**Background**

We make grinding and polishing machines and sell them through dealers. Their customers, mostly small foundries and metal shops, still sand and deburr castings by hand. They ask for a six-axis robot arm that stands on the floor and carries a grinding tool. Our control cabinet with six servo drives exists already.

**Goals**

- Payload 12 kg at the tool flange, tool and pressing force together. The load's centre lies up to 120 mm ahead of the flange and 80 mm beside its axis.
- Reach 1555 mm, from the swivel axis to the wrist centre.
- Swivel at least 150° each way; forearm roll at least 160° each way.
- Continuous speed, two shifts a day: 130°/s on the three main axes, 200°/s on the three wrist axes.
- Repeatability ±0.1 mm.
- At least ten signal lines for the tool, ending on the forearm.
- 300 arms a year. Dealers pay about €14,000 without the cabinet, so parts and labour may cost €8,500.

**Constraints**

- Mass at most 260 kg.
- Floor plate with four M16 threads on a 380 mm square. Tool flange to ISO 9409-1-50-4-M6.
- The base, without its leads, reaches at most 330 mm behind the swivel axis, where the cell wall stands.
- Abrasive dust and coolant spray: IP54 overall, IP65 for forearm and wrist. 0 to 45 °C.
- Three-phase 380 V, 3 kW.
- Mechanical stops on the three main axes that hold at full load, speed and reach (ISO 10218-1).
- We mill, turn, weld, paint and assemble in house. Our suppliers cover moulding, forging, every common kind of casting, extrusion, sheet metal, gears, springs, rubber, electronics and cable assembly.

**Design reasoning**

**What the shoulder has to hold**

The worst case is the arm stretched out level. I split the reach into 205 mm from the swivel axis J1 to the shoulder J2, 695 mm to the elbow J3, and a forearm of 635 mm with an offset of 160 mm: 205 + 695 + √(635² + 160²) = 1555 mm. The flange lies 115 mm past the wrist centre.

I estimate 68 kg of arm beyond J2, with its centre 0.76 m out. That gives 68 × 9.81 × 0.76 = 507 N m. The payload adds 12 × 9.81 × 1.598 = 188 N m, so J2 holds about 695 N m.

A parallel link would move the 8.5 kg elbow motor back to the shoulder. It saves 8.5 × 9.81 × 0.695 = 58 N m and adds a rod and more bearings in the grit. A plain serial arm without link or balancer is enough if the drive gives 780 N m.

**Three main axes from few parts**

A size 42 cycloidal reducer is rated at 412 N m and fails at J2. Size 80, at 784 N m, holds. With a 2.4 kW motor of 7.7 N m, 120 to 1 gives 924 N m before losses; I rate the drive at 780.

J1 lifts nothing, but its bearings carry the tilting moment. The cost limit settles it: J1 takes the same motor and reducer, so we buy one size at 600 a year. J3 holds about 215 N m by estimate, half of it the payload at 903 mm, so size 42 and a 1.5 kW motor do there, and save 7 kg at the elbow.

The reducers have 54 and 45 teeth on their planets and 40 and 48 pins. With an 18-tooth input gear both come to 120 to 1 (54/18 × 40 and 45/18 × 48), so one hardened gear serves all three axes. At 3000 rpm they turn at 150°/s.

**Iron below, aluminium above**

Base, turret and J1 hub are ductile iron. Lower arm, elbow, forearm and wrist are A356. The aluminium castings weigh some 30 kg by estimate; in iron they would gain about 50 kg. Even at a mean lever of 0.5 m that is 245 N m more on J2, which has 85 to spare, and the whole arm would pass 260 kg.

All are sand cast. At 300 a year a die for a lower arm almost 900 mm long would not pay, and weldments would need many seams to become closed hollow bodies. Sand casting asks for draft, walls of 7 to 9 mm on the large bodies, cores with wide openings, and seats that stand proud for milling.

Stress is low. The lower arm's box section, about 168 × 69 mm with 9 mm walls, sees 1960 N m at J2's peak: 1.96 × 10⁶ / 154,000 mm³ = 13 MPa. The base's pedestal, 196 mm outside and 178 inside, takes 2.1 kN m (J2's peak, plus 80 kg at 205 mm) at 9 MPa. A blow on J2's stop loads the arm more: 27 kN at 125 mm make 3.4 kN m, or 22 MPa. Stiffness and casting set these walls.

Nine M8 screws clamp the J3 reducer to the aluminium elbow. At some 30 kN each, a head on 69 mm² would press with 430 MPa, so a steel ring lies under them.

**A wrist with no cable past its bend**

A motor on the wrist itself would need a lead that bends 118° each way in the spray. Both 200 W motors therefore lie across the forearm. One drives J5 through a belt and an 80 to 1 strain wave unit. The other drives J6 through a belt, a shaft on the J5 axis, a mitre pair and another 80 to 1 unit. The price is that J5 turns J6 with it, and the controller must cancel that.

The load's centre can lie 248 mm from the J5 axis, which makes 29 N m, and the wrist adds about 2.5. J5 gives 38 N m. J4 sees the same 32 N m with the wrist bent square, and gives 39. J6 needs 12 × 9.81 × 0.08 = 9.4 N m and gives 22.

J4 has a 400 W motor, a 24 to 40 tooth belt and a hollow 30 to 1 unit: 50 to 1, or 360°/s. I take size 32 for its bearing, which allows 580 N m of tilt against an estimated 130 N m at rest. Every belt sits ahead of its reducer, so its give is divided by 30 or 80 at the joint.

**Getting cables round six joints**

The J1 motor stands on its axis and blocks the centre. A hollow reducer with the motor beside it would free the centre, at the cost of another gear stage. Six cables instead roll in an energy chain round the pedestal, in a welded sheet trough. That suits a limited swivel and needs no slip ring.

Two trunks go on through the hollow lower arm to a junction in the elbow. At J2 and J3 they hang in free loops, each in a corrugated conduit that keeps sparks off. Five leads pass the J4 bore in an acetal sleeve, gripped at mid-range. With an estimated 515 mm free they twist 180 / 0.515 = 350° a metre, and torsion cable allows 360. That is too close for an estimate: the free length must be measured, and below 500 mm J4's range cut toward the 160° asked.

The rear wall limits the connector box. The battery case is let into its back, so only flange, lid and screw heads stand out. The sockets reach furthest, to 296 mm.

**Stops that give way**

At full reach and its top speed of 197°/s, J1 carries about 650 J by estimate. A rigid stop would pass that to the castings. J1 and J2 meet soft S355 pins of 26 mm with urethane sleeves, which bend and are then renewed. At minimum yield a pin bends at 26³ / 6 × 345 = 1.01 kN m; I expect 1.3 from real bar. J3 has two urethane buffers on steel cores, which meet doweled steel segments.

**Keeping grit out**

Forearm covers bear on nitrile gaskets, and the flanges in the fork are set in liquid gasket. The drum has a face seal under the turret. Box and deck cover sit on 6 mm foam squeezed to 4, which takes up the scatter of sheet and cast seats. Connector box, deck cover, hatches and trough are laser-cut sheet, which needs no tools of its own.

Condensate leaves the drum by two 10 mm holes and the lower arm by one. Left open they would miss IP54, since IP5X keeps out even a 1 mm wire, so each holds a push-in rubber drain plug with a sintered filter, rated IP54. Under the bolted foot nobody could reach the drum's plugs. They sit in the drum's floor at the neck, where a hand gets at them through the box once the battery case is out of its back. The main switch must be locked off first, since the energy chain could crush the hand. With its gland the case must come back 61 mm, and the cell wall leaves it about 40, so the wall needs an opening behind the box.

**Order of building, and service**

Trough and J1 reducer go into the base, then turret and J1 motor. The lower arm gets both its reducers on the bench and is hung on the turret. Elbow and forearm follow, then the junction with the wrist's leads, and the wrist. The cable frames on arm and elbow are closed after that, with each joint at mid-range, and the connector box goes on.

The forearm's screws are reached with a long key through an 84 mm hole in the fork's root, while the wrist and its motors are out. Wrist belts lie behind the side covers. The encoder cells change from outside, but with the wall 40 mm behind the lid this too needs the opening. With the robot powered, the arm could strike whoever kneels at the box, so this must be done with the main switch locked off. Before release the battery board must be shown to let either cell hold the encoders' memory alone. Dowels clock the drives and engraved plates mark zero, so after a repair the zero is soon found again.

**Check against the brief**

- Payload: met for the drives' torque, on estimated link masses. J2 is tightest, 695 of 780 N m. The tilting loads on the joint bearings other than J4's are to be worked out against their ratings, then tested.
- Reach: met, 1555 mm.
- Swivel and roll: met, ±168° and ±180°.
- Speed: met at rated motor speed; 150°/s on the main axes, 225°/s on the slowest wrist axis. Two-shift life isn't shown: such reducers are rated at 15 rpm, and at 130°/s, or 21.7 rpm, size 80 keeps its rated life only up to about 784 × (15 / 21.7)^0.3 = 702 N m. It must be worked out from the duty, then tested.
- Repeatability: to be tested.
- Signal lines: met, twelve.
- Mass: met on paper. The links add up to an estimated 230 kg, and so it is specified. To be weighed.
- Floor and tool faces: met; four 18 mm holes on a 380 mm square, and four M6 on a 50 mm circle with spigot 63, recess 31.5 and pin hole 6.
- Rear limit: met, 296 mm.
- IP54: to be tested, with the three drain plugs in. Grit can clog them, and they must then be cleaned.
- IP65: to be tested.
- 0 to 45 °C: to be tested.
- 3 kW: to be tested. Lifting the full load on J2 alone at 130°/s takes 695 × 2.27 = 1.6 kW before losses. The motors add up to 7.1 kW, so they can't all run at full power together, and the controller must cap their sum.
- Stops: to be tested, once J3's blow is worked out, and J1's with a pin at minimum yield, which bends 650 / 1010 = 0.64 rad, or 37°.
- Cost: not costed; parts and labour must be added up against the €8,500 before release. Shared J1 and J2 drives, one input gear, one side cover for both sides, sand castings and laser-cut sheet serve it.

A weak spot I accept: a bent stop pin has to be replaced. Three stay open: the J4 leads twist close to their limit, the drum's drain plugs and the encoder cells can be reached only if the cell wall has an opening behind the box, which the buyer must still be asked for, and one encoder lead clears the chain's outer guide by an estimated 3.5 mm where it turns with the turret, and by only 1 mm at the edge of the guide's window. That window must be cut wider and the lead led further from the guide.

design.py (build123d, millimetres) builds the pieces and their assembly, and ends with product, the parts list, where each made piece names the folder of its shop programs. Its other words: bodies: what moves as one, the first standing still; joins: how the copies of a body hold; joints: a tree, each at 0 in the pose drawn; couples: gears, screws, belts and cables; cables: drawn only; order: each copy with the way it comes from, and how far; show: about six seconds of the product at work; stands: false if it is held, hung or bolted down; mounted: what a wall, door or bench holds; yearly: how many are made in a year; spec: the ratings, loads, sizes and flows of such a product; drives: what moves each axis; tools: tool points with their payload. Part 1 of 5:

FILE: design.py
"""Six-axis grinding arm: 12 kg payload, 1555 mm reach to the wrist centre."""

import math
from functools import cache
from typing import NamedTuple

from build123d import *


# ---------------------------------------------------------------- axes
J2_FORWARD, J2_HEIGHT, ARM_LENGTH, ELBOW_OFFSET, FORE_LENGTH, NOSE = 205, 560, 695, 160, 635, 115
ARM_LEAN, FORE_TILT = 15, 13

# ---------------------------------------------------------------- shop standards
PITCH = {3: 0.5, 4: 0.7, 5: 0.8, 6: 1, 8: 1.25, 10: 1.5, 12: 1.75, 16: 2}
TAP_DRILL = {3: 2.5, 4: 3.3, 5: 4.2, 6: 5, 8: 6.8, 10: 8.5, 12: 10.2, 16: 14}
CLEAR = {3: 3.4, 4: 4.5, 5: 5.5, 6: 6.6, 8: 9, 10: 11}
CAP_HEAD = {3: (5.5, 2.5), 4: (7, 3), 5: (8.5, 4), 6: (10, 5), 8: (13, 6), 10: (16, 8), 12: (18, 10), 16: (24, 14)}  # ISO 4762: head, key
DRAFT, STEEP_DRAFT, LEAD = 1.5, 1, 0.5  # the steep draft is on the tall iron walls
PLAY, WIDE_PLAY, HUB_PLAY, PRESS = 0.04, 0.12, 0.2, 0.02  # taken off spigots, by their size; added to bearing journals
RING_LEAD, RING_LEAD_ANGLE = 0.4, 30  # a bore that an O-ring enters opens by this share of the cord, at this angle
LINK_PIN, WRIST_PIN, PIN_PLAY = (6, 20), (4, 12), 0.1  # ISO 2338 dowels that clock the joints; the hole that a dowel enters is wider by the play
LOCK_WASHER = {4: (4.1, 7, 1.2), 5: (5.1, 8.8, 1.6), 6: (6.1, 9.9, 1.6), 10: (10.2, 16, 2.5)}  # DIN 7980, pressed flat: bore, outside, thickness
SEALING_RING = {6: (6.2, 9.9, 1), 24: (24.3, 28.9, 2)}  # DIN 7603 A: bore, outside, thickness
THIN, SHEET, PLATE, J4_PLATE_T = 1.9, 3.04, 4.76, 6.35
GASKET, GASKET_GAP = 1, 0.8
PLUG_M, PLUG_PITCH, PLUG_DEPTH = 10, 1, 8  # grease ports M10 x 1


# ---------------------------------------------------------------- bought drive units, insides
class Servo(NamedTuple):
    side: float
    length: float
    flange: float
    pcd: float
    screw: int
    pilot: float
    shaft: float
    shaft_length: float
    key: float
    rotor: float
    cap: float = 0  # diameter of the encoder's cap; the small motors have none


class Cycloid(NamedTuple):
    od: float
    pcd: float
    screw: int
    spigot: float
    carrier: float
    flange: float
    seat: float  # the flange's two faces, from the carrier's face
    length: float
    bolt_pcd: float
    bolt: int
    planet: int
    pins: int


class Wave(NamedTuple):
    od: float
    pcd: float
    screw: int
    count: int
    body: float
    flange: tuple  # the flange's two faces, behind the output face
    length: float
    face: float
    face_pcd: float
    face_screw: int
    face_count: int
    bore: float = 0


BIG = Servo(142, 208, 14, 165, 10, 130, 24, 50, 8, 78, 84)  # flange FF165
SHORT = BIG._replace(length=154)
SMALL = Servo(60, 112, 7, 70, 5, 50, 14, 25, 5, 30)
LONG = SMALL._replace(length=140)
CAP_LENGTH, POWER_BOX, SIGNAL_BOX, POWER_BACK, PLUG_LENGTH = 47, 101, 61, 60, 23
RV80 = Cycloid(189, 174, 8, 160, 142, 24, 48, 74, 112, 10, 54, 40)
RV42 = Cycloid(159, 146, 6, 133, 118, 22, 42, 65, 100, 8, 45, 48)
WAVE4 = Wave(147, 132, 5, 12, 115, (14, 25), 57.5, 97, 72, 5, 12, 36)  # size 32, for the 580 N m of tilt that its bearing takes
WAVE5 = Wave(107, 96, 5, 8, 86, (22, 31), 32, 76, 57, 5, 8)
WAVE6 = Wave(94, 86, 4, 8, 78, (19, 26), 50, 60, 44, 4, 8)
WAVE4_INPUT, WAVE4_END, WAVE4_INPUT_PCD, WAVE6_PILOT = 54, 64.5, 45, 64
CASE_SCREWS, CARRIER_PIN_R, ORING_CORD, ORING_AT = 12, 38, 3, 7
THIN_CORD, THIN_GROOVE = 2, (1.5, 2.65)  # the O-rings of the wrist's gear chamber and of the J1 motor's flange; depth and width of their grooves

# ---------------------------------------------------------------- the seat of J1, J2 and J3, from the motor's face
POCKET, CARRIER_AT, CARRIER_PILOT, PASSAGE, PORT_AT = 36, 64, 4, 46, 50
SEAL = (40, 62, 7)
PINION_TEETH, MODULE, BACKLASH = 18, 1, 0.06
GEAR_HUB, GEAR_CONE, GEAR_NECK, GEAR_TEETH = (6, 47), [(27, 53), (23, 55)], 15.4, (68, 80)
GEAR_BORE_END, SHAFT_SHOULDER = BIG.shaft_length, 4  # the screw draws the floor of the gear's bore onto the shaft's end; the hub stays clear of the shoulder
PRESSURE_RING = (80, 122)

# ---------------------------------------------------------------- base
FOOT, FOOT_T, FOOT_R, RELIEF, RELIEF_W, ANCHOR = 440, 20, 18, 3, 98, 190
DRUM_R, DRUM_IN, DRUM_TOP, DRUM_FLOOR = 209.5, 197, 291, 12
PEDESTAL_R, PEDESTAL_IN, PEDESTAL_ROOF, CLOSER_D, CLOSER_SINK = 98, 89, 146, 204, 8
HAUNCH, WEEP_D, WEEP_R, WEEP_ANGLES = (142, 32), 10, 184, (-12, 12)  # the haunch carries the tilting moment from pedestal to floor
NECK_X, NECK_W, NECK_TOP, WINDOW_W, WINDOW_Z = 208, 184, 259, 150, (40, 200)
NECK_SEAT, NECK_SEAT_TOP = 212, 247  # the milled seat of the box's gasket stands clear of the drum and its fillet
NECK_SHOE, BOX_SHIM = (4, 33), (5.3, 10, 1)  # the step under the box's tabs; ISO 7089 washers, picked to fill the gap between tab and cast neck
BOX_X, BOX_Z, BOX_FLOOR, BOX_TAB, BOX_TAB_Z, BOX_SCREW_X, BOX_SCREW_Z = 283, (7, 245), 22, 191, 34, 199, (49, 143, 237)
FOAM, FOAM_GAP = 6, 4  # the gaskets of box and deck, free and fitted
LUG_X, LUG_W = 228, 40
STOP_R, STOP_LUG, STOP_LUG_Z = 180.5, [(168, 16), (DRUM_R, 21)], (215, 247)  # the lug: reach and half width at its tip and root
DRUM_SEAL, DRAIN_ANGLE, FILL_ANGLE, ACCESS = (403, 3), 60, 120, (24, 1.5, 12)  # rebate of the dust seal; J1's grease ports, the drain midway between two case screws, and the plugs in front of them
ACCESS_PROUD = 4  # a plug's taper binds while its end is still in the drum's wall, clear of the path of J1's stop sleeve
CHAIN_ANGLE, CHAIN_R, CHAIN_END, CHAIN_SCREWS, CHAIN_HANGER = -42, 136, ((-27, 22), 36, 44), (-22, 12, 5.5), 25  # the two ends of the J1 energy chain; their screws: outward, along, sunk
# The chain rolls in a welded trough that drops in past the stop lug. Its fold sweeps from -58 round to -272 degrees; in the sector that is left a shelf carries the upper run.
GUIDE_R, GUIDE_T, TROUGH_Z, TROUGH_RIM, TROUGH_EARS = (105, 161.5), 1.52, (31, 240), (104, 166), (177, 22, (60, 180, 300))  # the ears: radius, width, angles
GUIDE_WINDOW, GUIDE_PORT = ((-28, 12), 90), 30  # for the cables and their sockets: angles, height; for the drain pipe of J1
SHELF_ANGLES, SHELF_DROP, SHELF_PLAY, SHELF_LIP = (-20, 78), 3, 0.2, (44, 2, 3, 25, 14)  # each lip: width, root, bend radius, angle, length
EARTH, DOWEL = (160, 162), (174, 144)
# The stops are met 1.5 to 2 degrees past the ranges. On J1 and J2 each is a soft steel pin that bends at 1300 N m: at full reach, load and speed
# it takes the 650 J of J1 in 29 degrees and the 540 J of J2 in 24, and passes 27 kN to the castings through urethane. A bent pin is renewed.
PIN_STUD, PIN_FLANGE, PIN_SHANK, PIN_JOURNAL, PIN_FLATS, PIN_ROOT = (24, 1.5, 15), (40, 5), (26, 40), (20, 25), (22, 12), 3
PIN_SLEEVE, PIN_ROLLER, PIN_GRIP = (30, 1), (60, 5), 0.4  # urethane on J1 and on J2: diameter, edge; how much smaller its bore is than the journal
# On J3 a buffer's core sits in a counterbore, and the urethane and the give of the links take the blow.
BUFFER_D, BUFFER_CORE, BUFFER_LENGTH, BUFFER_SEAT, STOP_M, STOP_DEPTH = 36, (16.2, 23.8), 20, (24, 5), 16, 33
SOCKET_Y, SOCKET_Z, SOCKET_FLANGE, BOARD, BOARD_UP, BOARD_LIFT, HOLDER_UP = {"power": 52, "signal": -14}, 61, 3, (90, 56), 26, 9, -31
BATTERY_CASE, BATTERY_FLANGE, BATTERY_Z, BATTERY_WALL, BATTERY_LID, BATTERY_R = (140, 120, 44), (160, 128), 166, 3, 4, 8
BATTERY_SCREWS, LID_SCREWS, GLAND_AT = (75, 48), (62, 52), (-45, -30)
BOARD_T, BOARD_R, BOARD_EDGE = 1.6, 2, 5
BOARD_ROW, BOARD_PLUG, CELL_PLUG, OUTPUT_PLUG, POLE_PITCH = 14, 8.6, 16, -20, 2.5  # JST XH: four poles for the two cells and two for the encoders, so that neither lead fits the other's plug

# ---------------------------------------------------------------- turret
DISC_R, DISC_Z, BOSS_R, BOSS_W = 207, (293, 314), 114, 118
TOWER_R, TOWER_IN, TOWER_FLAT, TOWER_BLEND, LEDGE_R, LEDGE_Z = 127, 118, 95, 70, 104, 326
BACK_LINE = [(-148, 659), (-109, 620), (-57, 538), (28, 438), (102, 367), (134, 340)]
FRONT_LINE = [(-256, 458), (-201, 396), (-155, 305)]
TRIANGLE, TRIANGLE_R, TRIANGLE_DEPTH = [(-174, 413), (-121, 450), (-124, 306)], 10, 90
J1_MOTOR_Z, J2_MOTOR_Y, MOTOR_PLATE_D, MOTOR_PLATE_T = 300, 10, 200, 18
PLATE_SEAT_D, PLATE_LAND, PLATE_RELIEF = 190, 184, 2  # the J2 motor plate bears only on the milled seat, and stands clear of the raw ring round it
HUB_D, HUB_T, HUB_SINK, HUB_PCD, HUB_BODY, MOTOR_RING = 252, 14, 4, 230, (200, 160), 135
SHROUD_R, MARK_LUG = 98, (32, 22, 84)
DECK_R, DECK_ANGLE, DECK_Z, ENTRY_AT = (131, 205), (-30, 76), 305, (160, 48)
DECK_SCREW_ANGLES = {138.5: (-27, 13, 73), 194: (-27, 13, 43, 73)}  # by their radius
DECK_WAY, DECK_RIM, DECK_GUTTER, DECK_SPACER = (146, 186), 15, 3, (5.3, 8, FOAM_GAP)  # the gutter round the cover runs out at the disc's edge
TOWER_DRAIN, LIFT_M, LIFT_R, LIFT_BOSS = (9, 135, 302.5), 12, 165, (-20, 50, 30)  # drain: diameter, angle, height; threads for three DIN 580 eye bolts
J2_GAP, J2_STOP_R, J2_STOP_OFF, PAD_D, PAD_Y = -47.5, 168, 14, 46, 128  # the stops stand either side of the middle of the sector that the arm leaves free
POST_R, POST_SPAN, POST_D, POST_LENGTH, POST_M = 225, 24, 12.7, 100, 8  # the harness eye stands on two posts, so that it can't turn
EYE, EYE_LUG, EYE_REACH, EYE_LEAN = (60, 76, 12, 4), 46, 72, 15  # the eye: bore, outside, thickness, edge
LEAD_WINDOW, LEAD_WINDOW_AT, LEAD_WINDOW_R = (48, 40), (38, 386), 10

# ---------------------------------------------------------------- lower arm
ARM_Y, ARM_PART, ARM_SEAT, ARM_WALL = (135, 204), 143, 122, 9
ARM_HUB, ARM_HEAD, ARM_HALF, ARM_BLEND, ARM_EDGE = 103, 78, (87, 69), (260, 90), (7, 10)
RING_R, RING_Y, RING_IN, ARM_FLOOR = 100, 104, 82, (152, 160)
HATCH_D, HATCH_PCD, HATCH_Y, HATCH_BORE, ARM_PORTS = 124, 108, 208, 90, ((-30, 148.5), (90, 148.5))  # grease ports: angle, y
STRIKE_AT, STRIKE_WALL, STRIKE_R, ARM_EARTH = 125, 18, 120, ((-30, -8), 14, 174)  # the flanks are thicker inside where they meet the stops; the earth boss: place, diameter, top
SEGMENT_T, SEGMENT_W, SEGMENT_SPAN, SEGMENT_TOP_SPAN, SEGMENT_OFF, SEGMENT_SCREW_SPAN = 16, 19.05, 40, 33, 28, 19
SEGMENT_PIN, SEGMENT_PIN_SPAN, SEGMENT_PIN_GRIP = (6, 30), 11, 0.03  # two hardened ISO 8734 dowels a segment, 1.5 diameters from the ring's edge, in holes reamed under size by the grip

# ---------------------------------------------------------------- elbow
BARREL_R, BARREL_X, RIDGE_X, RIDGE_TOP, RIDGE_LEAN, RIDGE_EDGE, ELBOW_WALL = 86, (-196, 90), -151, 145, 13, 12, 7
J3_MOTOR_Y, BRACKET_Y, COLLAR_R, COLLAR_Y = 16, (18, 100), 101, 72
BRACKET, GUSSET_Y, GUSSET_FLOOR = [(-92, 132), (-92, -20), (-78, -42), (-78, -78), (78, -78), (78, 132)], 82, 72
GUSSET = [(-166, 132), (-166, 86), (-72, -51), (-72, 132)]
GUSSET_POCKET = [(-143, 66), (-86, 66), (-93, -8)]
J3_STOP_R, J3_STOP_ANGLES, CAP_X, CAP_D, CAP_T = 120, (52, 73), (-117, 64), 38, 6
CAP_M, CAP_PITCH, CAP_STUD = 24, 1.5, 11  # the caps' threads
GAUGE_R, GAUGE_ANGLES = 93, (-79, -93)  # on the collar: the thread and the pin hole of the gauge that sets the zero of J3; a screw closes the thread
PEEP_AT, PEEP_D = (-116, 51), 20
ELBOW_ENTRY, JUNCTION_AT, LEAD_CLIP_AT = (-25, 166), (60, 122), (-66, 182)
OUTLET, OUTLET_WAYS, OUTLET_SQUEEZE, OUTLET_LIP = (18, 30, 14), (6, -7), 0.6, 2.5  # the rubber insert in a notch of the rear joint, through which the J3 leads leave
REAR_EGG, REAR_DOME, REAR_FLANGE = 15, 31, 9
REAR_SCREWS = [(45, 134), (69, 58), (78, -8), (39, -68)]
J4_FACE, J4_WALL, STANDOFF, STANDOFF_R, STANDOFF_ANGLES = -200, -155, 30, 51, (40, 140, 202, 338)

# ---------------------------------------------------------------- forearm and wrist, from the wrist centre
FORE_R, FORE_SIDE, FORK, FORK_ROOT, CUFF_END, FORE_WALL, CUFF_WALL = 65, 64, 50, 97, 438, 8, 12
FORE_FLAT, BEVEL, BEVEL_R = 62, 25, (20, 10)  # the beam's section: half its flat top; the angle of the covers' bevel, and the rounds at its foot and crest
FLARE_X, FLARE = (318, CUFF_END), (0, 0.01, 0.08, 0.22, 0.39, 0.57, 0.77, 0.94, 1)  # at even steps, how far the beam's section has become the cuff's circle
COVER_H, COVER_RIM, COVER_WALL, COVER_FLANGE = 31, 12, 4.5, 7
COVER_END, TAIL_R, SEAM = 400, 70, 0.4  # a cover's round tail lies flush in the flare, and both sides of the seam are milled
COVER_SCREW_R, COVER_SCREW_X = 59, (14, 154, 294)
COVER_RELIEF, COVER_RIB, COVER_BOSS = (109, 4), (313, 323), 15  # the rib closes the belt's room next to the last screws
PAD_X, PAD_W, PAD_TOP, TOP_X, TOP_PLATE, TOP_SCREWS = (143, 263), 112, 69, 191, (90, 108), (36, 47)
J5_BELT, J6_BELT, MOTOR_WINDOW, WRIST_PLATE, WRIST_SLOTS = 260, 180, (86, 66), (72, 98), (24, 41)
ROOT_HOLE, CUFF_BORE, BACK_FACE_D, TUBE = 84, 47, 82, (28, 33, 116)
WRIST_R, WRIST_SIDE, NECK_R, J5_FACE, J6_FACE, WRIST_BORE = 56, 48, 48, 36, 95, 68
TRUNNION_D, TRUNNION_PCD, TRUNNION_Y, JOURNAL = 85, 76.5, (29, 32, 40, 46, 67), (50, 65, 7)
SUPPORT_Y, SHAFT_BEARING, SHAFT_BEARINGS_AT, PULLEY_Y = (51, 68), (15, 28, 7), (31, 49), 69.5
J5_MARK_X, WRIST_PORTS, TRUNNION_RING_Y, J6_RING_AT = 14, (35, -35), 35, 31
MITRE_TEETH, MITRE_MODULE, MITRE_FACE, MITRE_BACK, MITRE_BORE, MITRE_TIP = 20, 1.5, 7, 28, 12, 10
TOOL_RING, TOOL_RING_T = 92, 12
TOOL_D, TOOL_PCD, TOOL_RECESS, TOOL_PIN = 63, 50, 31.5, 6  # ISO 9409-1-50-4-M6
BELT_PITCH, BELT_W, PULLEY_HUB, PULLEY_LENGTH, PULLEY_MIDDLE, WRIST_TEETH, J4_TEETH, J4_BELT_LENGTH = 5, 9, 7, 19, 13, 24, 40, 350  # HTD 5M
J4_SPAN = (J4_BELT_LENGTH - (J4_TEETH + WRIST_TEETH) * BELT_PITCH / 2) / 4
J4_BELT = J4_SPAN + math.sqrt(J4_SPAN**2 - ((J4_TEETH - WRIST_TEETH) * BELT_PITCH / math.pi) ** 2 / 8)  # between the centres
ZERO_PLATE, ZERO_T, ZERO_PITCH = (20, 12), 1.52, 12
J3_MARK_Y, J3_MARK_R, J3_MARK_GAP = 94, 115, 1.5  # the two plates of J3 lie in one plane, edge to edge, and each overhangs its seat by their gap
HUB_MARK_TILT = 10  # the seat of the arm's J2 plate leans off the arm's face, so that drill and driver pass the beam and the J3 ring
MARK_RELIEF = ((72, 98), 46, 13)  # lets the arm's plate pass the elbow's bracket: place, diameter, depth

# ---------------------------------------------------------------- harness
TRUNKS, POWER, ENCODER, SMALL_POWER, SMALL_ENCODER, USER = (14, 13), 10, 6.5, 6.5, 5.5, 7  # diameters of the cables
JUNCTION, JUNCTION_SCREWS, ENTRY_H, LEAD_CIRCLE = (114, 24, 30), (24, -20), 16, 7.5
EARTH_WIRE, CONDUIT, CONDUIT_WAYS = 3.5, 42, (-10.5, 10.5)  # the conduit along the lower arm, and where the trunks lie in it
# Outside the castings each trunk lies in a two-part corrugated conduit NW 20. Its clear bore is 20, which the trunks fill to 49 and 42 %.
SHEATH, SHEATH_SEAT = 25.7, 7  # the conduit's outside; how deep the entry frames hold its ends


class Entry(NamedTuple):
    """A split cable entry frame, which seals and grips each cable. The plugs pass its cut-out before it is closed."""
    size: tuple
    cut_out: tuple
    screws: tuple
    ways: tuple  # u, v, diameter


DECK_FRAME = Entry((104, 46), (82, 34), (47, 17), ((32, 2, TRUNKS[0]), (-1, 5, TRUNKS[1]), (-34, 6, POWER), (-33, -5, ENCODER), (-21, 7, POWER), (-16, -7, ENCODER)))
ARM_FRAME = Entry((76, 52), (50, 38), (32, 19), ((-14.5, 0, TRUNKS[0]), (14.5, 0, TRUNKS[1])))
CHAIN_WAYS = [(u, w, d) for (u, w), (_, _, d) in zip(((-11.5, 7), (4, 7), (2.5, -8), (15, -7), (-9, -8), (16.5, 6)), DECK_FRAME.ways)]  # outward, up, diameter
WRIST_LEADS = [USER, SMALL_POWER, SMALL_ENCODER, SMALL_POWER, SMALL_ENCODER]  # in their order round the J4 axis

X, Y, Z = Vector(1, 0, 0), Vector(0, 1, 0), Vector(0, 0, 1)
UP = (Align.CENTER, Align.CENTER, Align.MIN)
CUT = Mode.SUBTRACT


# ---------------------------------------------------------------- modelling helpers
def polar(r, angle):
    return r * math.cos(math.radians(angle)), r * math.sin(math.radians(angle))


def slope(angle):
    return math.tan(math.radians(angle))


def facing(origin, out, x=None):
    """A plane at origin that looks along out."""
    return Plane(origin, x_dir=x or (Y if abs(Vector(out).X) > 0.9 else X), z_dir=out)


def side_view(y=0):
    """The plane at y in which a sketch's coordinates are x and z."""
    return Plane.XZ.offset(-y)


def around(plane, d, angles, z=0):
    """Points on a circle; angles is a list, or a count of even steps that start at half a step."""
    angles = [(k + 0.5) * 360 / angles for k in range(angles)] if isinstance(angles, int) else angles
    return [plane.from_local_coords((*polar(d / 2, a), z)) for a in angles]


def corners(plane, u, v, z=0):
    return [plane.from_local_coords((i * u, j * v, z)) for i, j in ((1, 1), (-1, 1), (-1, -1), (1, -1))]


def spun(profile, plane=Plane.XY):
    """The solid of a closed profile of (diameter, z) about the plane's axis."""
    return plane.location * Solid.revolve(Face(Wire.make_polygon([(d / 2, 0, z) for d, z in profile])), 360, Axis.Z)


def turned(profile, plane=Plane.XY, mode=Mode.ADD):
    add(spun(profile, plane), mode=mode)


def rod(d, z0, z1, plane=Plane.XY, mode=Mode.ADD):
    add(Solid.make_cylinder(d / 2, abs(z1 - z0), plane.offset(min(z0, z1))), mode=mode)


def block(x, y, z, mode=Mode.ADD):
    add(Solid.make_box(*(abs(b - a) for a, b in (x, y, z)), Plane((min(x), min(y), min(z)))), mode=mode)


def both(width):
    return -width / 2, width / 2


def seat(d, depth, plane, z=0, cord=0):
    """A bore into the face at z of a plane that looks out of the work, with its lead-in, which is longer for an O-ring of that cord."""
    wide, deep = (RING_LEAD * cord, RING_LEAD * cord / slope(RING_LEAD_ANGLE)) if cord else (LEAD, LEAD)
    turned([(0, z + 1), (d + 2 * wide, z + 1), (d + 2 * wide, z), (d, z - deep), (d, z - depth), (0, z - depth)], plane, CUT)


def drafted(sketch, way, angle=DRAFT):
    """A sketch drawn out along the vector way, narrowing by the draft."""
    face = sketch.faces()[0]
    return Solid.extrude_taper(face if face.normal_at().dot(way) > 0 else -face, way, angle)


def rounded(points, r, plane=Plane.XY):
    with BuildSketch(plane) as sketch:
        Polygon(*points, align=None)
        fillet(sketch.vertices(), r)
    return sketch.sketch


class Holes(NamedTuple):
    """A group of like holes. They start at points and run against out."""
    points: list
    out: Vector
    d: float
    depth: float
    pitch: float = 0
    through: bool = False
    head: tuple = ()  # counterbore: diameter, depth; a depth of 0 makes a countersink

    @property
    def drill(self):
        return self.d if not self.pitch else TAP_DRILL[self.d] if self.pitch == PITCH.get(self.d) else self.d - self.pitch

    @property
    def drilled(self):
        return self.depth + (0 if self.through else 3 * self.pitch)

    def at(self, lift=0):
        return [facing(Vector(p) + self.out * lift, self.out).location for p in self.points]

    def threads(self):
        return [{"male": False, "d": self.d, "pitch": self.pitch, "from": list(p), "to": list(Vector(p) - self.out * self.depth)} for p in self.points]


def tapped(points, out, m, depth, through=False, pitch=None):
    return Holes(points, out, m, depth, pitch or PITCH[m], through)


def clear(points, out, m, depth, head=()):
    return Holes(points, out, CLEAR[m], depth, 0, True, head)


def plain(points, out, d, depth):
    return Holes(points, out, d, depth, 0, True)


def drill(*groups):
    """Cuts groups of holes; a blind one ends in the point of a 140 degree drill."""
    for h in groups:
        top = [(0, 0), (h.d, 0)] if not h.head else [(0, 0), (h.head[0], 0), (h.head[0], -h.head[1]), (h.d, -h.head[1])] if h.head[1] else [(0, 0), (h.head[0], 0), (h.d, (h.d - h.head[0]) / 2)]
        end = [(0, -h.depth)] if h.through else [(h.drill, -h.depth), (h.drill, -h.drilled)] * bool(h.pitch) + [(0, -h.drilled - h.drill / 2 * slope(20))]
        cutter = spun([*top, (h.d, -h.depth), *end])
        add([at * cutter for at in h.at()], mode=CUT)


def spur_outline(teeth, module=MODULE):
    """An involute gear of 20 degrees with a tooth on +x."""
    r, step = teeth * module / 2, 360 / teeth
    base, tip, root = r * math.cos(math.radians(20)), r + module, r - 1.25 * module
    roll = lambda at: math.degrees(math.tan(a := math.acos(min(base / at, 1))) - a)
    half = lambda at: step / 4 - math.degrees(BACKLASH / 2 / r) + roll(r) - roll(at)
    low, edges = max(base, root), []
    for k in range(teeth):
        at = lambda radius, way: polar(radius, k * step + way * half(radius))
        for way in (-1, 1):
            edges.append(Edge.make_three_point_arc(at(low, way), at((low + tip) / 2, way), at(tip, way)))
            edges += [Edge.make_line(at(root, way), at(low, way))] if low > root else []
        edges.append(Edge.make_line(at(tip, -1), at(tip, 1)))
        edges.append(Edge.make_line(at(root, 1), polar(root, (k + 1) * step - half(root))))
    return Face(Wire(edges))


# ---------------------------------------------------------------- frames of the links and drives
SHOULDER = Vector(-J2_FORWARD, 0, J2_HEIGHT)
ARM = Pos(SHOULDER) * Rot(0, ARM_LEAN, 0)
ELBOW = Pos((ARM * Pos(0, 0, ARM_LENGTH)).position) * Rot(0, FORE_TILT, 0)
FORE = ELBOW * Pos(-FORE_LENGTH, 0, ELBOW_OFFSET)
WORLD = Location()

# A drive's plane lies on the motor's face and looks along its shaft, with x toward the motor's plugs.
J1_DRIVE = facing((0, 0, J1_MOTOR_Z), -Z, X)
J2_DRIVE = facing(SHOULDER + Y * J2_MOTOR_Y, Y, -Z)
J3_DRIVE = facing(Y * J3_MOTOR_Y, Y, -Z)
BARREL = facing(Z * ELBOW_OFFSET, X, Y)  # in the elbow: along the barrel, with y and z as they are
J4_UNIT = BARREL.offset(J4_FACE)  # a strain wave unit's plane lies on its output face and looks toward its input
J5_UNIT = facing(Y * J5_FACE, Y, X)
J6_UNIT = facing(-X * J6_FACE, X, Z)
NEAR = facing((0, 0, 0), -Y, X)
J4_PLATE_X = J4_FACE + WAVE4.length + STANDOFF
J4_MOTOR = facing((J4_PLATE_X + J4_PLATE_T, 0, ELBOW_OFFSET + J4_BELT), -X, -Z)
J5_MOTOR = facing((J5_BELT, FORE_SIDE, 0), Y, X)
J6_MOTOR = facing((J6_BELT, -FORE_SIDE, 0), -Y, -X)
PEDESTAL_TOP = J1_MOTOR_Z - CARRIER_AT - RV80.seat
PLANETS = {1: (0, 120, 240), 2: (60, 180, 300), 3: (0, 120, 240)}  # a planet faces the grease port, which so passes between the bolts


def carrier_bolts(unit, plane, planets, z):
    return around(plane, unit.bolt_pcd, [a + b for a in planets for b in (41, 60, 79)], z)


def carrier_pin(plane, planets, z):
    return around(plane, 2 * CARRIER_PIN_R, [planets[0] + 60], z)


def output_pin(unit, plane, z=0):
    return around(plane, unit.face_pcd, [180], z)


def stop_holes(points, out, depth=STOP_DEPTH, through=False):
    return Holes(points, out, STOP_M, depth, PITCH[STOP_M], through, BUFFER_SEAT)


def entry_holes(frame, plane, z, depth, through=True):
    return tapped(corners(plane, *frame.screws, z), plane.z_dir, 4, depth, through)


def drive_seat(unit, plane, start=0):
    """Motor pilot, seal seat, way for the input gear and carrier pilot, on one axis."""
    back = facing(plane.origin, -plane.z_dir, plane.x_dir)
    seat(BIG.pilot, POCKET - start, back, -start)
    seat(SEAL[1], SEAL[2] + 1, back, -POCKET)
    rod(PASSAGE, POCKET, CARRIER_AT, plane, CUT)
    seat(unit.carrier, CARRIER_PILOT, plane, CARRIER_AT + CARRIER_PILOT)


def drive_holes(unit, plane, planets, start=0, angles=4):
    return {"carrier": clear(carrier_bolts(unit, plane, planets, POCKET), -plane.z_dir, unit.bolt, CARRIER_AT - POCKET),
            "pin": plain(carrier_pin(plane, planets, POCKET), -plane.z_dir, LINK_PIN[0], CARRIER_AT - POCKET),
            "motor": tapped(around(plane, BIG.pcd, angles, start), -plane.z_dir, BIG.screw, 21)}


def grease_port(point, out, length, name="", d=8):
    port = {name + "port": tapped([point], out, PLUG_M, 11, pitch=PLUG_PITCH)}
    return port | {name + "passage": Holes([Vector(point) - out * 12], out, d, length - 12)} if length > 14 else port


def radial(angle):
    return Vector(*polar(1, angle), 0)


# ================================================================ base
BOX_SIDES = {way: [Vector(BOX_SCREW_X, way * NECK_W / 2, z) for z in BOX_SCREW_Z] for way in (1, -1)}
BASE_MARK = facing((LUG_X, 0, DRUM_TOP - 1 - ZERO_PLATE[1] / 2), X, Y)
GREASE_FLOOR = PEDESTAL_TOP - (RV80.length - RV80.seat) - 6
DRAIN_Z, FILL_Z = GREASE_FLOOR + 5, J1_MOTOR_Z - PORT_AT - 2
# The fixed end of the energy chain stands on the trough's floor; the moving end hangs over it from the rim of the hub. x points outward.
HUB_UNDER = DISC_Z[0] + HUB_SINK - HUB_T
CHAIN_ENDS = [Plane(radial(CHAIN_ANGLE) * CHAIN_R + Z * z, x_dir=radial(CHAIN_ANGLE), z_dir=up) for z, up in ((TROUGH_Z[0] + SHEET, Z), (HUB_UNDER - CHAIN_HANGER, -Z))]
SHELF_Z = CHAIN_ENDS[1].origin.Z - CHAIN_END[2] - SHELF_DROP - GUIDE_T


def chain_screws(plane, z=0):
    return [plane.from_local_coords((CHAIN_SCREWS[0], v, z)) for v in both(2 * CHAIN_SCREWS[1])]


def drum_radius(z):
    return DRUM_R - (z - FOOT_T) * slope(STEEP_DRAFT)


def zero_holes(plane):
    return tapped([plane.from_local_coords((u, 0, 0)) for u in both(ZERO_PITCH)], plane.z_dir, 3, 6.5)


BASE_HOLES = {
    "anchor": Holes(corners(Plane.XY, ANCHOR, ANCHOR, FOOT_T), Z, 18, FOOT_T, 0, True, (34, 1)),
    "earth": tapped(corners(Plane.XY, *EARTH, FOOT_T), Z, 6, FOOT_T - CLOSER_SINK, True),
    "dowel": Holes([Vector(-DOWEL[0], y, FOOT_T) for y in both(2 * DOWEL[1])], Z, 12, FOOT_T, 0, True),
    "case": tapped(around(Plane.XY, RV80.pcd, CASE_SCREWS, PEDESTAL_TOP), Z, RV80.screw, 20),
    "closer": tapped(around(Plane.XY, CLOSER_D - 16, 6, CLOSER_SINK), -Z, 4, 9),
    **grease_port(radial(DRAIN_ANGLE) * (PEDESTAL_R + 4) + Z * DRAIN_Z, radial(DRAIN_ANGLE), PEDESTAL_R + 6 - RV80.spigot / 2),
    # With J1 at zero, the grease gun and the drain pipe go straight in through these two holes
    **{name: tapped([radial(a) * drum_radius(z - ACCESS[0] / 2) + Z * z], radial(a), ACCESS[0], 9, True, ACCESS[1]) for name, a, z in (("drain", DRAIN_ANGLE, DRAIN_Z), ("fill", FILL_ANGLE, FILL_Z))},
    "trough": tapped(around(Plane.XY, 2 * TROUGH_EARS[0], TROUGH_EARS[2], TROUGH_Z[0]), Z, 6, 11),
    "weep": Holes([radial(a) * WEEP_R + Z * DRUM_FLOOR for a in WEEP_ANGLES], Z, WEEP_D, DRUM_FLOOR - RELIEF, 0, True),  # lets condensate out under the foot
    "box far": tapped(BOX_SIDES[1], Y, 5, 9),
    "box near": tapped(BOX_SIDES[-1], -Y, 5, 9),
    "mark": zero_holes(BASE_MARK)}
BOX_HOLE_GROUPS = ("box far", "box near")


@cache
def base_outside():
    """Foot and drum."""
    with BuildPart() as part:
        with BuildSketch() as foot:
            RectangleRounded(FOOT, FOOT, FOOT_R)
        extrude(amount=FOOT_T, taper=DRAFT)
        turned([(0, FOOT_T), (2 * DRUM_R, FOOT_T), (2 * drum_radius(DRUM_TOP), DRUM_TOP), (0, DRUM_TOP)])
        fillet(part.edges().filter_by(GeomType.CIRCLE).filter_by(lambda e: abs(e.radius - DRUM_R) < 0.01), 2)
        for x, y in ((2 * FOOT, RELIEF_W), (RELIEF_W, 2 * FOOT)):
            block(both(x), both(y), (0, RELIEF), CUT)
        for p in corners(Plane.XY, *EARTH):
            turned([(0, 0), (26, 0), (22, CLOSER_SINK), (0, CLOSER_SINK)], Plane(p), CUT)
    return part.part


@cache
def base_neck(stock=0):
    """The neck that carries the connector box, with the seat of its gasket, and the lug of the zero mark."""
    with BuildPart() as part:
        block((DRUM_IN - 40, NECK_X), both(NECK_W), (FOOT_T - 1, NECK_TOP))
        block((DRUM_IN - 40, NECK_X), both(NECK_W + 2 * NECK_SHOE[0]), (FOOT_T - 1, NECK_SHOE[1]))
        block((NECK_X, NECK_SEAT + stock), both(NECK_W), (FOOT_T - 1, NECK_SEAT_TOP))
        block((DRUM_IN, LUG_X), both(LUG_W - 8), (DRUM_TOP - 20, DRUM_TOP + stock))
        block((DRUM_IN, LUG_X - 8), both(8), (NECK_TOP - 8, DRUM_TOP - 20))
    return part.part


@cache
def base_well(top=DRUM_TOP + 1, stock=0):
    """The well between drum and pedestal in which the energy chain rolls, with the bosses of its trough and the stop lug of J1."""
    with BuildPart() as part:
        turned([(2 * PEDESTAL_R, HAUNCH[1]), (2 * HAUNCH[0], DRUM_FLOOR), (2 * (DRUM_IN + DRUM_TOP * slope(STEEP_DRAFT)), DRUM_FLOOR), (2 * DRUM_IN, top), (0, top), (0, PEDESTAL_TOP + stock), (2 * PEDESTAL_R, PEDESTAL_TOP + stock)])
        fillet(part.edges().filter_by(GeomType.CIRCLE).filter_by_position(Axis.Z, 0, HAUNCH[1] + 1), 6)
        rod(22, -8, 0, facing(BASE_HOLES["port"].points[0], radial(DRAIN_ANGLE), Z), CUT)
        for p in BASE_HOLES["trough"].points:
            rod(TROUGH_EARS[1] - 2, DRUM_FLOOR - p.Z, stock, Plane(p), CUT)
        extrude(rounded([*STOP_LUG, *((x, -y) for x, y in STOP_LUG[::-1])], 3, Plane.XY.offset(STOP_LUG_Z[0])), amount=STOP_LUG_Z[1] - STOP_LUG_Z[0], dir=Z, mode=CUT)
        with BuildSketch(Plane.YZ.offset(DRUM_IN - 45)):
            with Locations((0, sum(WINDOW_Z) / 2)):
                RectangleRounded(WINDOW_W, WINDOW_Z[1] - WINDOW_Z[0], 12)
        extrude(amount=NECK_SEAT + stock + 1 - (DRUM_IN - 45))
    return part.part


@cache
def base_hollow(bottom=-1):
    """The hollow under the pedestal."""
    with BuildPart() as part:
        rod(2 * PEDESTAL_IN, bottom, PEDESTAL_ROOF)
        fillet(part.edges().sort_by(Axis.Z)[-1], 8)
    return part.part


@cache
def make_base():
    with BuildPart() as part:
        add(base_outside())
        add(base_neck())
        add([base_well(), base_hollow()], mode=CUT)
        seat(RV80.spigot, PEDESTAL_TOP - GREASE_FLOOR, Plane.XY, PEDESTAL_TOP, ORING_CORD)
        rod(DRUM_SEAL[0], DRUM_TOP - DRUM_SEAL[1], DRUM_TOP + 1, mode=CUT)
        rod(CLOSER_D + 2, 0, CLOSER_SINK, mode=CUT)
        drill(*BASE_HOLES.values())
    return part.part


def flat_plate(outline, thickness, *holes):
    """A piece of sheet on z = 0."""
    with BuildPart() as part:
        extrude(outline, amount=thickness, dir=Z)
        drill(*holes)
    return part.part


@cache
def make_closing_plate():
    with BuildSketch() as outline:
        Circle(CLOSER_D / 2)
        with PolarLocations(CLOSER_D / 2 - 8, 6, 30):
            Circle(CLEAR[4] / 2, mode=CUT)
    return flat_plate(outline.sketch, THIN)


def sector(radii, angles, inset=0, z=0, r=0):
    """A part of a ring; inset draws its two ends in, and r rounds its corners."""
    with BuildSketch(Plane.XY.offset(z)) as sketch:
        Circle(radii[1])
        Circle(radii[0], mode=CUT)
        middle, half = sum(angles) / 2, (angles[1] - angles[0]) / 2
        with Locations(polar(inset / math.sin(math.radians(half)), middle)):
            Polygon((0, 0), *(polar(2 * radii[1], a) for a in angles), align=None, mode=Mode.INTERSECT)
        if r:
            fillet(sketch.vertices(), r)
    return sketch.sketch


TROUGH_HOLES = {"chain": tapped(chain_screws(CHAIN_ENDS[0], -TROUGH_Z[0]), Z, 5, SHEET, True)}


def trough_outline():
    reach, wide, angles = TROUGH_EARS
    with BuildSketch() as outline:
        Circle(TROUGH_RIM[1])
        with PolarLocations(reach - wide / 2, len(angles), angles[0]):
            SlotCenterToCenter(wide, wide)
        Circle(TROUGH_RIM[0], mode=CUT)
        with PolarLocations(reach, len(angles), angles[0]):
            Circle(CLEAR[6] / 2, mode=CUT)
    return outline.sketch


@cache
def make_trough_floor():
    return flat_plate(trough_outline(), SHEET, *TROUGH_HOLES.values())


GUIDE_H, GUIDE_PORT_Z = TROUGH_Z[1] - TROUGH_Z[0] - SHEET, DRAIN_Z - TROUGH_Z[0] - SHEET


def chain_guide(r, window=None):
    """A rolled and seam-welded wall of the trough, standing on z = 0."""
    with BuildPart() as part:
        rod(2 * (r + GUIDE_T), 0, GUIDE_H)
        rod(2 * r, 0, GUIDE_H, mode=CUT)
        rod(GUIDE_PORT, 0, 2 * r, facing(Z * GUIDE_PORT_Z, radial(DRAIN_ANGLE), Z), CUT)
        if window:
            extrude(sector((r - 1, r + 2 * GUIDE_T), window[0]), amount=window[1], dir=Z, mode=CUT)
    return part.part


@cache
def make_inner_guide():
    return chain_guide(GUIDE_R[0])


@cache
def make_outer_guide():
    return chain_guide(GUIDE_R[1], GUIDE_WINDOW)


SHELF_R = GUIDE_R[0] + GUIDE_T + SHELF_PLAY, GUIDE_R[1] - SHELF_PLAY
SHELF_ENDS = [Plane(radial(a) * sum(SHELF_R) / 2, x_dir=radial(a + turn), z_dir=Z) for a, turn in zip(SHELF_ANGLES, (-90, 90))]  # x points off the shelf


@cache
def make_chain_shelf():
    """A lip is bent down at each end, so that the links ride on without catching."""
    wide, root, r, angle, long = SHELF_LIP
    with BuildPart() as part:
        extrude(sector(SHELF_R, SHELF_ANGLES), amount=GUIDE_T, dir=Z)
        for end in SHELF_ENDS:
            edge = end.location * Face(Wire.make_polygon([(root, v, z) for v, z in ((-wide / 2, 0), (wide / 2, 0), (wide / 2, GUIDE_T), (-wide / 2, GUIDE_T))]))
            bend = Axis(end.from_local_coords((root, 0, -r)), end.y_dir)
            extrude(edge, amount=root, dir=-end.x_dir)
            revolve(edge, bend, angle)
            extrude(edge.rotate(bend, angle), amount=long, dir=end.x_dir.rotate(Axis((0, 0, 0), end.y_dir), angle))
    return part.part


# The box is drawn on the inside of its back: x across, y up, and z toward the drum.
# Its corner seams and its frame are welded tight, and dressed; the frame presses a foam gasket onto the neck's flat seat.
BOX = Plane((BOX_X - SHEET, 0, 0), x_dir=-Y, z_dir=-X)
BOX_HALF, BOX_BEND, BOX_GAP, BOX_RELIEF = NECK_W / 2 + BOX_SHIM[2], 3, 0.5, 2
BOX_SKIRT, BOX_DEPTH = BOX.origin.X - FOOT / 2 - 2, BOX.origin.X - NECK_SEAT - FOAM_GAP
# Flange, shell, half the pitch of the screws, length each way. Power and signal are MIL-DTL-5015 shells 36 and 28, so neither lead goes on the other's socket.
SOCKETS = {"power": (63.5, 55, 24.6, 19), "signal": (51, 43, 19.8, 19), "user": (28, 19, 10.5, 9.5)}
BOX_SOCKETS = {kind: Plane((-y, SOCKET_Z, -SHEET), z_dir=-Z, x_dir=X) for kind, y in SOCKET_Y.items()}
# The sockets are mounted from behind, by a hand through the window of the battery case, so they stay on their cables when the harness comes out.
BATTERY = Plane((0, BATTERY_Z, -SHEET), x_dir=-X, z_dir=-Z)
BOX_HOLES = {"battery": tapped(corners(BATTERY, *BATTERY_SCREWS), -Z, 4, SHEET, True)}
BOX_SOCKET_HOLES = clear([p for kind, s in BOX_SOCKETS.items() for p in corners(s, *[SOCKETS[kind][2]] * 2)], -Z, 3, SHEET)


def box_openings():
    """For the sockets and the battery case."""
    with BuildSketch() as openings:
        for kind, socket in BOX_SOCKETS.items():
            with Locations((socket.origin.X, socket.origin.Y)):
                Circle((SOCKETS[kind][1] + 0.5) / 2)
        with Locations((0, BATTERY_Z)):
            RectangleRounded(*(v + 1 for v in BATTERY_CASE[:2]), BATTERY_R)
    return openings.sketch


def box_side():
    """A side wall as (depth from the back, height): it ends in a tab that lies on the neck."""
    tab, neck, step, clear_of = *(BOX.origin.X - x for x in (BOX_TAB, NECK_X, NECK_SEAT)), BOX_BEND + BOX_RELIEF
    low, high = BOX_FLOOR + SHEET + BOX_BEND + BOX_GAP, BOX_Z[1] - SHEET - BOX_BEND - BOX_GAP
    return [(BOX_BEND, low), (clear_of, low), (clear_of, BOX_Z[0]), (BOX_SKIRT, BOX_Z[0]), (BOX_SKIRT, BOX_FLOOR), (neck - 1, BOX_FLOOR), (neck - 1, BOX_TAB_Z), (tab, BOX_TAB_Z), (tab, NECK_TOP),
            (step, NECK_TOP), (step, BOX_Z[1]), (clear_of, BOX_Z[1]), (clear_of, high), (BOX_BEND, high)]


@cache
def make_connector_box():
    low, high, wide = box_side()[0][1], box_side()[-1][1], BOX_HALF - BOX_BEND
    with BuildPart() as part:
        block(both(2 * wide), (low - BOX_GAP, high + BOX_GAP), (-SHEET, 0))
        for way in (1, -1):  # side walls and their bends
            add(Solid.revolve(Face(Wire.make_polygon([(way * wide, v, z) for v, z in ((low, 0), (high, 0), (high, -SHEET), (low, -SHEET))])), 90, Axis((way * wide, 0, BOX_BEND), -Y * way)))
            wall = Face(Wire.make_polygon([(way * BOX_HALF, v, z) for z, v in box_side()]))
            extrude(wall, amount=SHEET, dir=X * way)
            drill(clear([Vector(way * (BOX_HALF + SHEET), z, BOX.origin.X - BOX_SCREW_X) for z in BOX_SCREW_Z], X * way, 5, SHEET))
        for way, v in ((-1, low - BOX_GAP), (1, high + BOX_GAP)):  # bottom and top flaps
            add(Solid.revolve(Face(Wire.make_polygon([(u, v, z) for u, z in ((BOX_GAP - wide, 0), (wide - BOX_GAP, 0), (wide - BOX_GAP, -SHEET), (BOX_GAP - wide, -SHEET))])), 90, Axis((0, v, BOX_BEND), X * way)))
            block(both(2 * wide - 2 * BOX_GAP), (v + way * BOX_BEND, v + way * (BOX_BEND + SHEET)), (BOX_BEND, BOX_BEND + BOX_RELIEF))
            block(both(2 * BOX_HALF - 2 * BOX_GAP), (v + way * BOX_BEND, v + way * (BOX_BEND + SHEET)), (BOX_BEND + BOX_RELIEF, BOX_DEPTH))
        extrude(box_openings(), amount=SHEET, dir=-Z, mode=CUT)
        drill(*BOX_HOLES.values(), BOX_SOCKET_HOLES)
    return part.part


def box_frame_outline(half, low, high):
    with BuildSketch() as outline:
        with Locations((0, (low + high) / 2)):
            RectangleRounded(2 * half, high - low, 1)
        with Locations((0, sum(WINDOW_Z) / 2 - 1)):
            RectangleRounded(WINDOW_W, WINDOW_Z[1] - WINDOW_Z[0] - 2, 12, mode=CUT)
    return outline.sketch


@cache
def make_box_frame():
    return flat_plate(box_frame_outline(BOX_HALF, BOX_FLOOR + SHEET, BOX_Z[1] - SHEET), SHEET)


@cache
def make_box_gasket():
    return flat_plate(box_frame_outline(NECK_W / 2, BOX_FLOOR, BOX_Z[1]), FOAM)

@cache
def make_battery_board():
    with BuildSketch() as outline:
        RectangleRounded(*BOARD, BOARD_R)
        with GridLocations(BOARD[0] - 2 * BOARD_EDGE, BOARD[1] - 2 * BOARD_EDGE, 2, 2):
            Circle(1.6, mode=CUT)
    return flat_plate(outline.sketch, BOARD_T)


# ================================================================ turret
# The hub is drawn in the J1 drive's plane. The motor stands on an O-ring, on a boss that rises above the sill of the tower's drain.
HUB_TOP = J1_MOTOR_Z - DISC_Z[0] - HUB_SINK
HUB_STEP, MOTOR_GROOVE = 30, [MOTOR_RING + THIN_CORD + v for v in both(2 * THIN_GROOVE[1])]
HUB_HOLES = {**drive_holes(RV80, Plane.XY, PLANETS[1]),
             "rim": clear(around(Plane.XY, HUB_PCD, 8, HUB_TOP), -Z, 10, HUB_T),
             "rim pin": plain(around(Plane.XY, HUB_PCD, [0], HUB_TOP), -Z, LINK_PIN[0] + PIN_PLAY, HUB_T),
             "chain": tapped([J1_DRIVE.to_local_coords(p) for p in chain_screws(CHAIN_ENDS[1], -CHAIN_HANGER)], Z, 5, HUB_T, True),
             **grease_port(radial(-FILL_ANGLE) * HUB_BODY[1] / 2 + Z * (J1_MOTOR_Z - FILL_Z), radial(-FILL_ANGLE), (HUB_BODY[1] - PASSAGE) / 2 + 2)}


def hub_profile():
    """Outside of the J1 hub, from the top of its rim to its bottom face."""
    rim, end = HUB_TOP + HUB_T, CARRIER_AT + CARRIER_PILOT
    return [(HUB_D - HUB_PLAY - 2, HUB_TOP), (HUB_D - HUB_PLAY, HUB_TOP + 1), (HUB_D - HUB_PLAY, rim), (HUB_BODY[0], rim), (HUB_BODY[0], HUB_STEP), (HUB_BODY[1], HUB_STEP + 10), (HUB_BODY[1], end)]


@cache
def make_j1_hub():
    with BuildPart() as part:
        turned([(0, 0), (HUB_BODY[0], 0), (HUB_BODY[0], HUB_TOP), *hub_profile(), (0, CARRIER_AT + CARRIER_PILOT)])
        drive_seat(RV80, Plane.XY)
        turned(list(zip((*MOTOR_GROOVE, *MOTOR_GROOVE[::-1]), (0, 0, THIN_GROOVE[0], THIN_GROOVE[0]))), mode=CUT)
        drill(*HUB_HOLES.values())
    return part.part


PLATE_SEAT, SHROUD_FLOOR = J2_MOTOR_Y + MOTOR_PLATE_T, J2_MOTOR_Y + CARRIER_AT + CARRIER_PILOT
PADS = [side_view(PAD_Y).shift_origin(SHOULDER + Y * PAD_Y).from_local_coords(polar(r, J2_GAP + a)) for r, a in ((J2_STOP_R, J2_STOP_OFF), (J2_STOP_R, -J2_STOP_OFF), (POST_R, 0))]  # of the two stops and the posts
POST_SEAT = facing(PADS[2], Y, side_view().from_local_coords(polar(1, EYE_LEAN)))
PLATE_ANGLES = (0, 180)
DECK_SCREWS = [polar(r, a) for r, angles in DECK_SCREW_ANGLES.items() for a in angles]
TURRET_MARK = facing((LUG_X, 0, DISC_Z[0] + 1 + ZERO_PLATE[1] / 2), X, -Y)
SHOULDER_MARK = facing(SHOULDER + Vector(0, BOSS_W - ZERO_PLATE[1] / 2, BOSS_R + MARK_LUG[1]), Z, X)
WINDOW = facing((-TOWER_FLAT, *LEAD_WINDOW_AT), X, Y)
NIPPLE_AT = SHOULDER + Vector(16, J2_MOTOR_Y + PORT_AT + 2, BOSS_R + 1)
LIFT_AT, LIFT_Z = SHOULDER + Vector(*LIFT_BOSS[:2], BOSS_R), DISC_Z[1] - LIFT_R * slope(STEEP_DRAFT)
TURRET_HOLES = {**drive_holes(RV80, J2_DRIVE, PLANETS[2], MOTOR_PLATE_T),
                "plate": tapped(around(J2_DRIVE, BIG.pcd, PLATE_ANGLES, MOTOR_PLATE_T), -Y, 10, 21),
                "fixture": Holes([p for angles in (4, PLATE_ANGLES) for p in around(J2_DRIVE, BIG.pcd, angles, MOTOR_PLATE_T)], -Y, TAP_DRILL[10], SHROUD_FLOOR - PLATE_SEAT, 0, True),  # the tap holes go through for the fixture's bolts
                "hub": tapped(around(Plane.XY, HUB_PCD, 8, DISC_Z[0] + HUB_SINK), -Z, 10, 20),
                "hub pin": Holes(around(Plane.XY, HUB_PCD, [0], DISC_Z[0] + HUB_SINK), -Z, LINK_PIN[0], LINK_PIN[1] / 2 + 2),
                "J1 stop": Holes([Vector(-STOP_R, 0, DISC_Z[0])], -Z, PIN_STUD[0], DISC_Z[1] - DISC_Z[0], PIN_STUD[1], True, (PIN_FLANGE[0] + 1, PIN_FLANGE[1])),
                "J2 stop": tapped(PADS[:2], Y, PIN_STUD[0], PIN_STUD[2] + 3, pitch=PIN_STUD[1]),
                "post": tapped(around(POST_SEAT, POST_SPAN, (90, 270)), Y, POST_M, 27, True),
                "lift": Holes([Vector(0, y, LIFT_Z + 0.2) for y in both(2 * LIFT_R)], Z, LIFT_M, LIFT_Z + 0.2 - DISC_Z[0], PITCH[LIFT_M], True),
                "shoulder lift": tapped([LIFT_AT], Z, LIFT_M, 22),
                "drain": plain([radial(TOWER_DRAIN[1]) * DISC_R + Z * TOWER_DRAIN[2]], radial(TOWER_DRAIN[1]), TOWER_DRAIN[0], DISC_R - LEDGE_R + 1),  # the open tower drains outward
                "deck": tapped([Vector(*p, DECK_Z) for p in DECK_SCREWS], Z, 5, DECK_Z - DISC_Z[0], True),
                "mark": zero_holes(TURRET_MARK), "shoulder mark": zero_holes(SHOULDER_MARK),
                **grease_port(NIPPLE_AT, Z, BOSS_R + 1 - 14)}


def deck_plan():
    return sector(DECK_R, DECK_ANGLE, r=6)


def deck_way(z=0):
    """The opening over the well."""
    return sector(DECK_WAY, DECK_ANGLE, DECK_RIM, z, 10)


@cache
def deck_room():
    """The seat of the cover, with its gutter, and the opening in it."""
    with BuildPart() as part:
        extrude(sector((DECK_R[0] - DECK_GUTTER, DECK_R[1] + DECK_GUTTER), DECK_ANGLE, -DECK_GUTTER, DECK_Z), amount=DISC_Z[1] - DECK_Z + 1, dir=Z)
        fillet(part.edges().filter_by(Axis.Z).sort_by_distance((0, 0, 0))[:2], 8)
        extrude(deck_way(DECK_Z), amount=DISC_Z[0] - DECK_Z, dir=Z)
    return part.part


def tower_profile(y):
    """The tower as seen from the side, drawn in by the draft at y."""
    shift = 1.2 * abs(y) * slope(STEEP_DRAFT)
    back, front = [(x - 0.7 * shift, z - 0.7 * shift) for x, z in BACK_LINE], [(x + 0.85 * shift, z + 0.5 * shift) for x, z in FRONT_LINE]
    with BuildSketch(side_view(y)) as profile:
        with BuildLine():
            Spline(*back)
            ThreePointArc(*front)
            Polyline(back[-1], (back[-1][0], front[-1][1]), front[-1])
            Polyline(front[0], (-J2_FORWARD, J2_HEIGHT), back[0])
        make_face()
    return profile.sketch


@cache
def turret_outside():
    """Disc, tower and shoulder boss; the mould parts on y = 0."""
    with BuildSketch(Plane.XY.offset(DISC_Z[0])) as plan:
        Circle(TOWER_R)
        Polygon((0, 0), (-math.sqrt(TOWER_R**2 - BOSS_W**2), BOSS_W), (-J2_FORWARD - 2 * BOSS_R, BOSS_W), (-J2_FORWARD - 2 * BOSS_R, 0), align=None)
        fillet(plan.vertices().sort_by_distance((-TOWER_R, 0, 0))[0], TOWER_BLEND)
    with BuildPart() as wall:
        loft([tower_profile(y) for y in (-TOWER_R - 1, 0, TOWER_R + 1)], ruled=True)
        extrude(plan.sketch, amount=J2_HEIGHT, mode=Mode.INTERSECT)
    with BuildPart() as part:
        rod(2 * DISC_R, *DISC_Z)
        with BuildSketch(Plane.XY.offset(DISC_Z[0])):  # lugs of the J1 stop and the zero mark
            Polygon((-LUG_X, -LUG_W / 2), (LUG_X, -LUG_W / 2 + 4), (LUG_X, LUG_W / 2 - 4), (-LUG_X, LUG_W / 2), align=None)
        extrude(amount=DISC_Z[1] - DISC_Z[0])
        with BuildSketch(Plane.YZ):  # draft of the deck
            fall = DISC_Z[1] - DISC_R * slope(STEEP_DRAFT)
            Polygon((-DISC_R - 1, 0), (DISC_R + 1, 0), (DISC_R + 1, fall), (0, DISC_Z[1]), (-DISC_R - 1, fall), align=None)
        extrude(amount=FOOT, both=True, mode=Mode.INTERSECT)
        add(wall.part)
        turned([(0, 0), (2 * BOSS_R, 0), (2 * (BOSS_R - BOSS_W * slope(STEEP_DRAFT)), BOSS_W), (0, BOSS_W)], facing(SHOULDER, Y))
        for p in PADS:
            turned([(0, TOWER_FLAT - PAD_Y), (PAD_D + 2, TOWER_FLAT - PAD_Y), (PAD_D, 0), (0, 0)], facing(p, Y))
    return part.part


@cache
def turret_lugs():
    """The lug of the J2 zero mark, and the bosses of the grease nipple and the eye bolt."""
    with BuildPart() as part:
        with BuildSketch(side_view(BOSS_W)):
            with Locations((-J2_FORWARD, J2_HEIGHT + BOSS_R - 8)):
                Trapezoid(MARK_LUG[0] + 8, MARK_LUG[1] + 8, 80, align=(Align.CENTER, Align.MIN))
        extrude(amount=BOSS_W - MARK_LUG[2])
        rod(20, -10, 0, Plane(NIPPLE_AT))
        rod(LIFT_BOSS[2], -12, 0, Plane(LIFT_AT))
    return part.part


@cache
def turret_shaft(top=J2_HEIGHT + BOSS_R + 40, bottom=DISC_Z[0] - 1):
    """The room of the J1 motor, and the triangular pocket that the J2 leads pass."""
    with BuildPart() as part:
        turned([(0, bottom), (2 * LEDGE_R, bottom), (2 * LEDGE_R, LEDGE_Z), (2 * TOWER_IN, LEDGE_Z + 10), (2 * TOWER_IN, top), (0, top)])
        block((-TOWER_FLAT, -TOWER_R), both(2 * TOWER_R), (LEDGE_Z, top), CUT)
        block((-TOWER_R, -TOWER_FLAT + 50), (TOWER_FLAT - 5, TOWER_R), (LEDGE_Z + 110, top), CUT)
        block((-TOWER_R, -TOWER_FLAT + 35), (TOWER_FLAT - 11, TOWER_R), (LEDGE_Z + 110, top), CUT)
        extrude(rounded(TRIANGLE, TRIANGLE_R, side_view(TRIANGLE_DEPTH)), amount=TRIANGLE_DEPTH + TOWER_R, dir=-Y)
        with BuildSketch(WINDOW.offset(15)):
            RectangleRounded(*LEAD_WINDOW, LEAD_WINDOW_R)
        extrude(amount=TOWER_FLAT - TOWER_R - 25)
    return part.part


@cache
def make_turret():
    with BuildPart() as part:
        add(turret_outside())
        add(turret_lugs())
        add(turret_shaft(), mode=CUT)
        rod(MOTOR_PLATE_D + 2, -TOWER_R, MOTOR_PLATE_T, J2_DRIVE, CUT)
        rod(2 * SHROUD_R, SHROUD_FLOOR - J2_MOTOR_Y, BOSS_W, J2_DRIVE, CUT)
        drive_seat(RV80, J2_DRIVE, MOTOR_PLATE_T)
        seat(HUB_D, HUB_SINK, facing(Z * DISC_Z[0], -Z))
        add(deck_room(), mode=CUT)
        drill(*TURRET_HOLES.values())
    return part.part


DECK_ENTRY = facing((*polar(*ENTRY_AT), 0), Z, radial(ENTRY_AT[1] + 90))
DECK_HOLES = {"entry": entry_holes(DECK_FRAME, DECK_ENTRY, PLATE, PLATE)}


def deck_outline():
    with BuildSketch() as outline:
        add(deck_plan())
        with Locations(*DECK_SCREWS):
            Circle(CLEAR[5] / 2, mode=CUT)
        with Locations(DECK_ENTRY.location):
            RectangleRounded(*DECK_FRAME.cut_out, 5, mode=CUT)
    return outline.sketch


@cache
def make_deck_cover():
    return flat_plate(deck_outline(), PLATE, *DECK_HOLES.values())


@cache
def make_deck_gasket():
    """Foam, which takes up the scatter of the cast seat."""
    with BuildSketch() as outline:
        add(deck_plan())
        add(deck_way(), mode=CUT)
        with Locations(*DECK_SCREWS):
            Circle(DECK_SPACER[1] / 2, mode=CUT)
    return flat_plate(outline.sketch, FOAM)


MOTOR_PLATE_HOLES = {"motor": clear(around(Plane.XY, BIG.pcd, 4), -Z, 10, MOTOR_PLATE_T),
                     "own": clear(around(Plane.XY, BIG.pcd, PLATE_ANGLES), -Z, 10, MOTOR_PLATE_T, (17.5, 12.5))}
MOTOR_PLATE_SPIGOT, MOTOR_PLATE_BORE = 4, 112
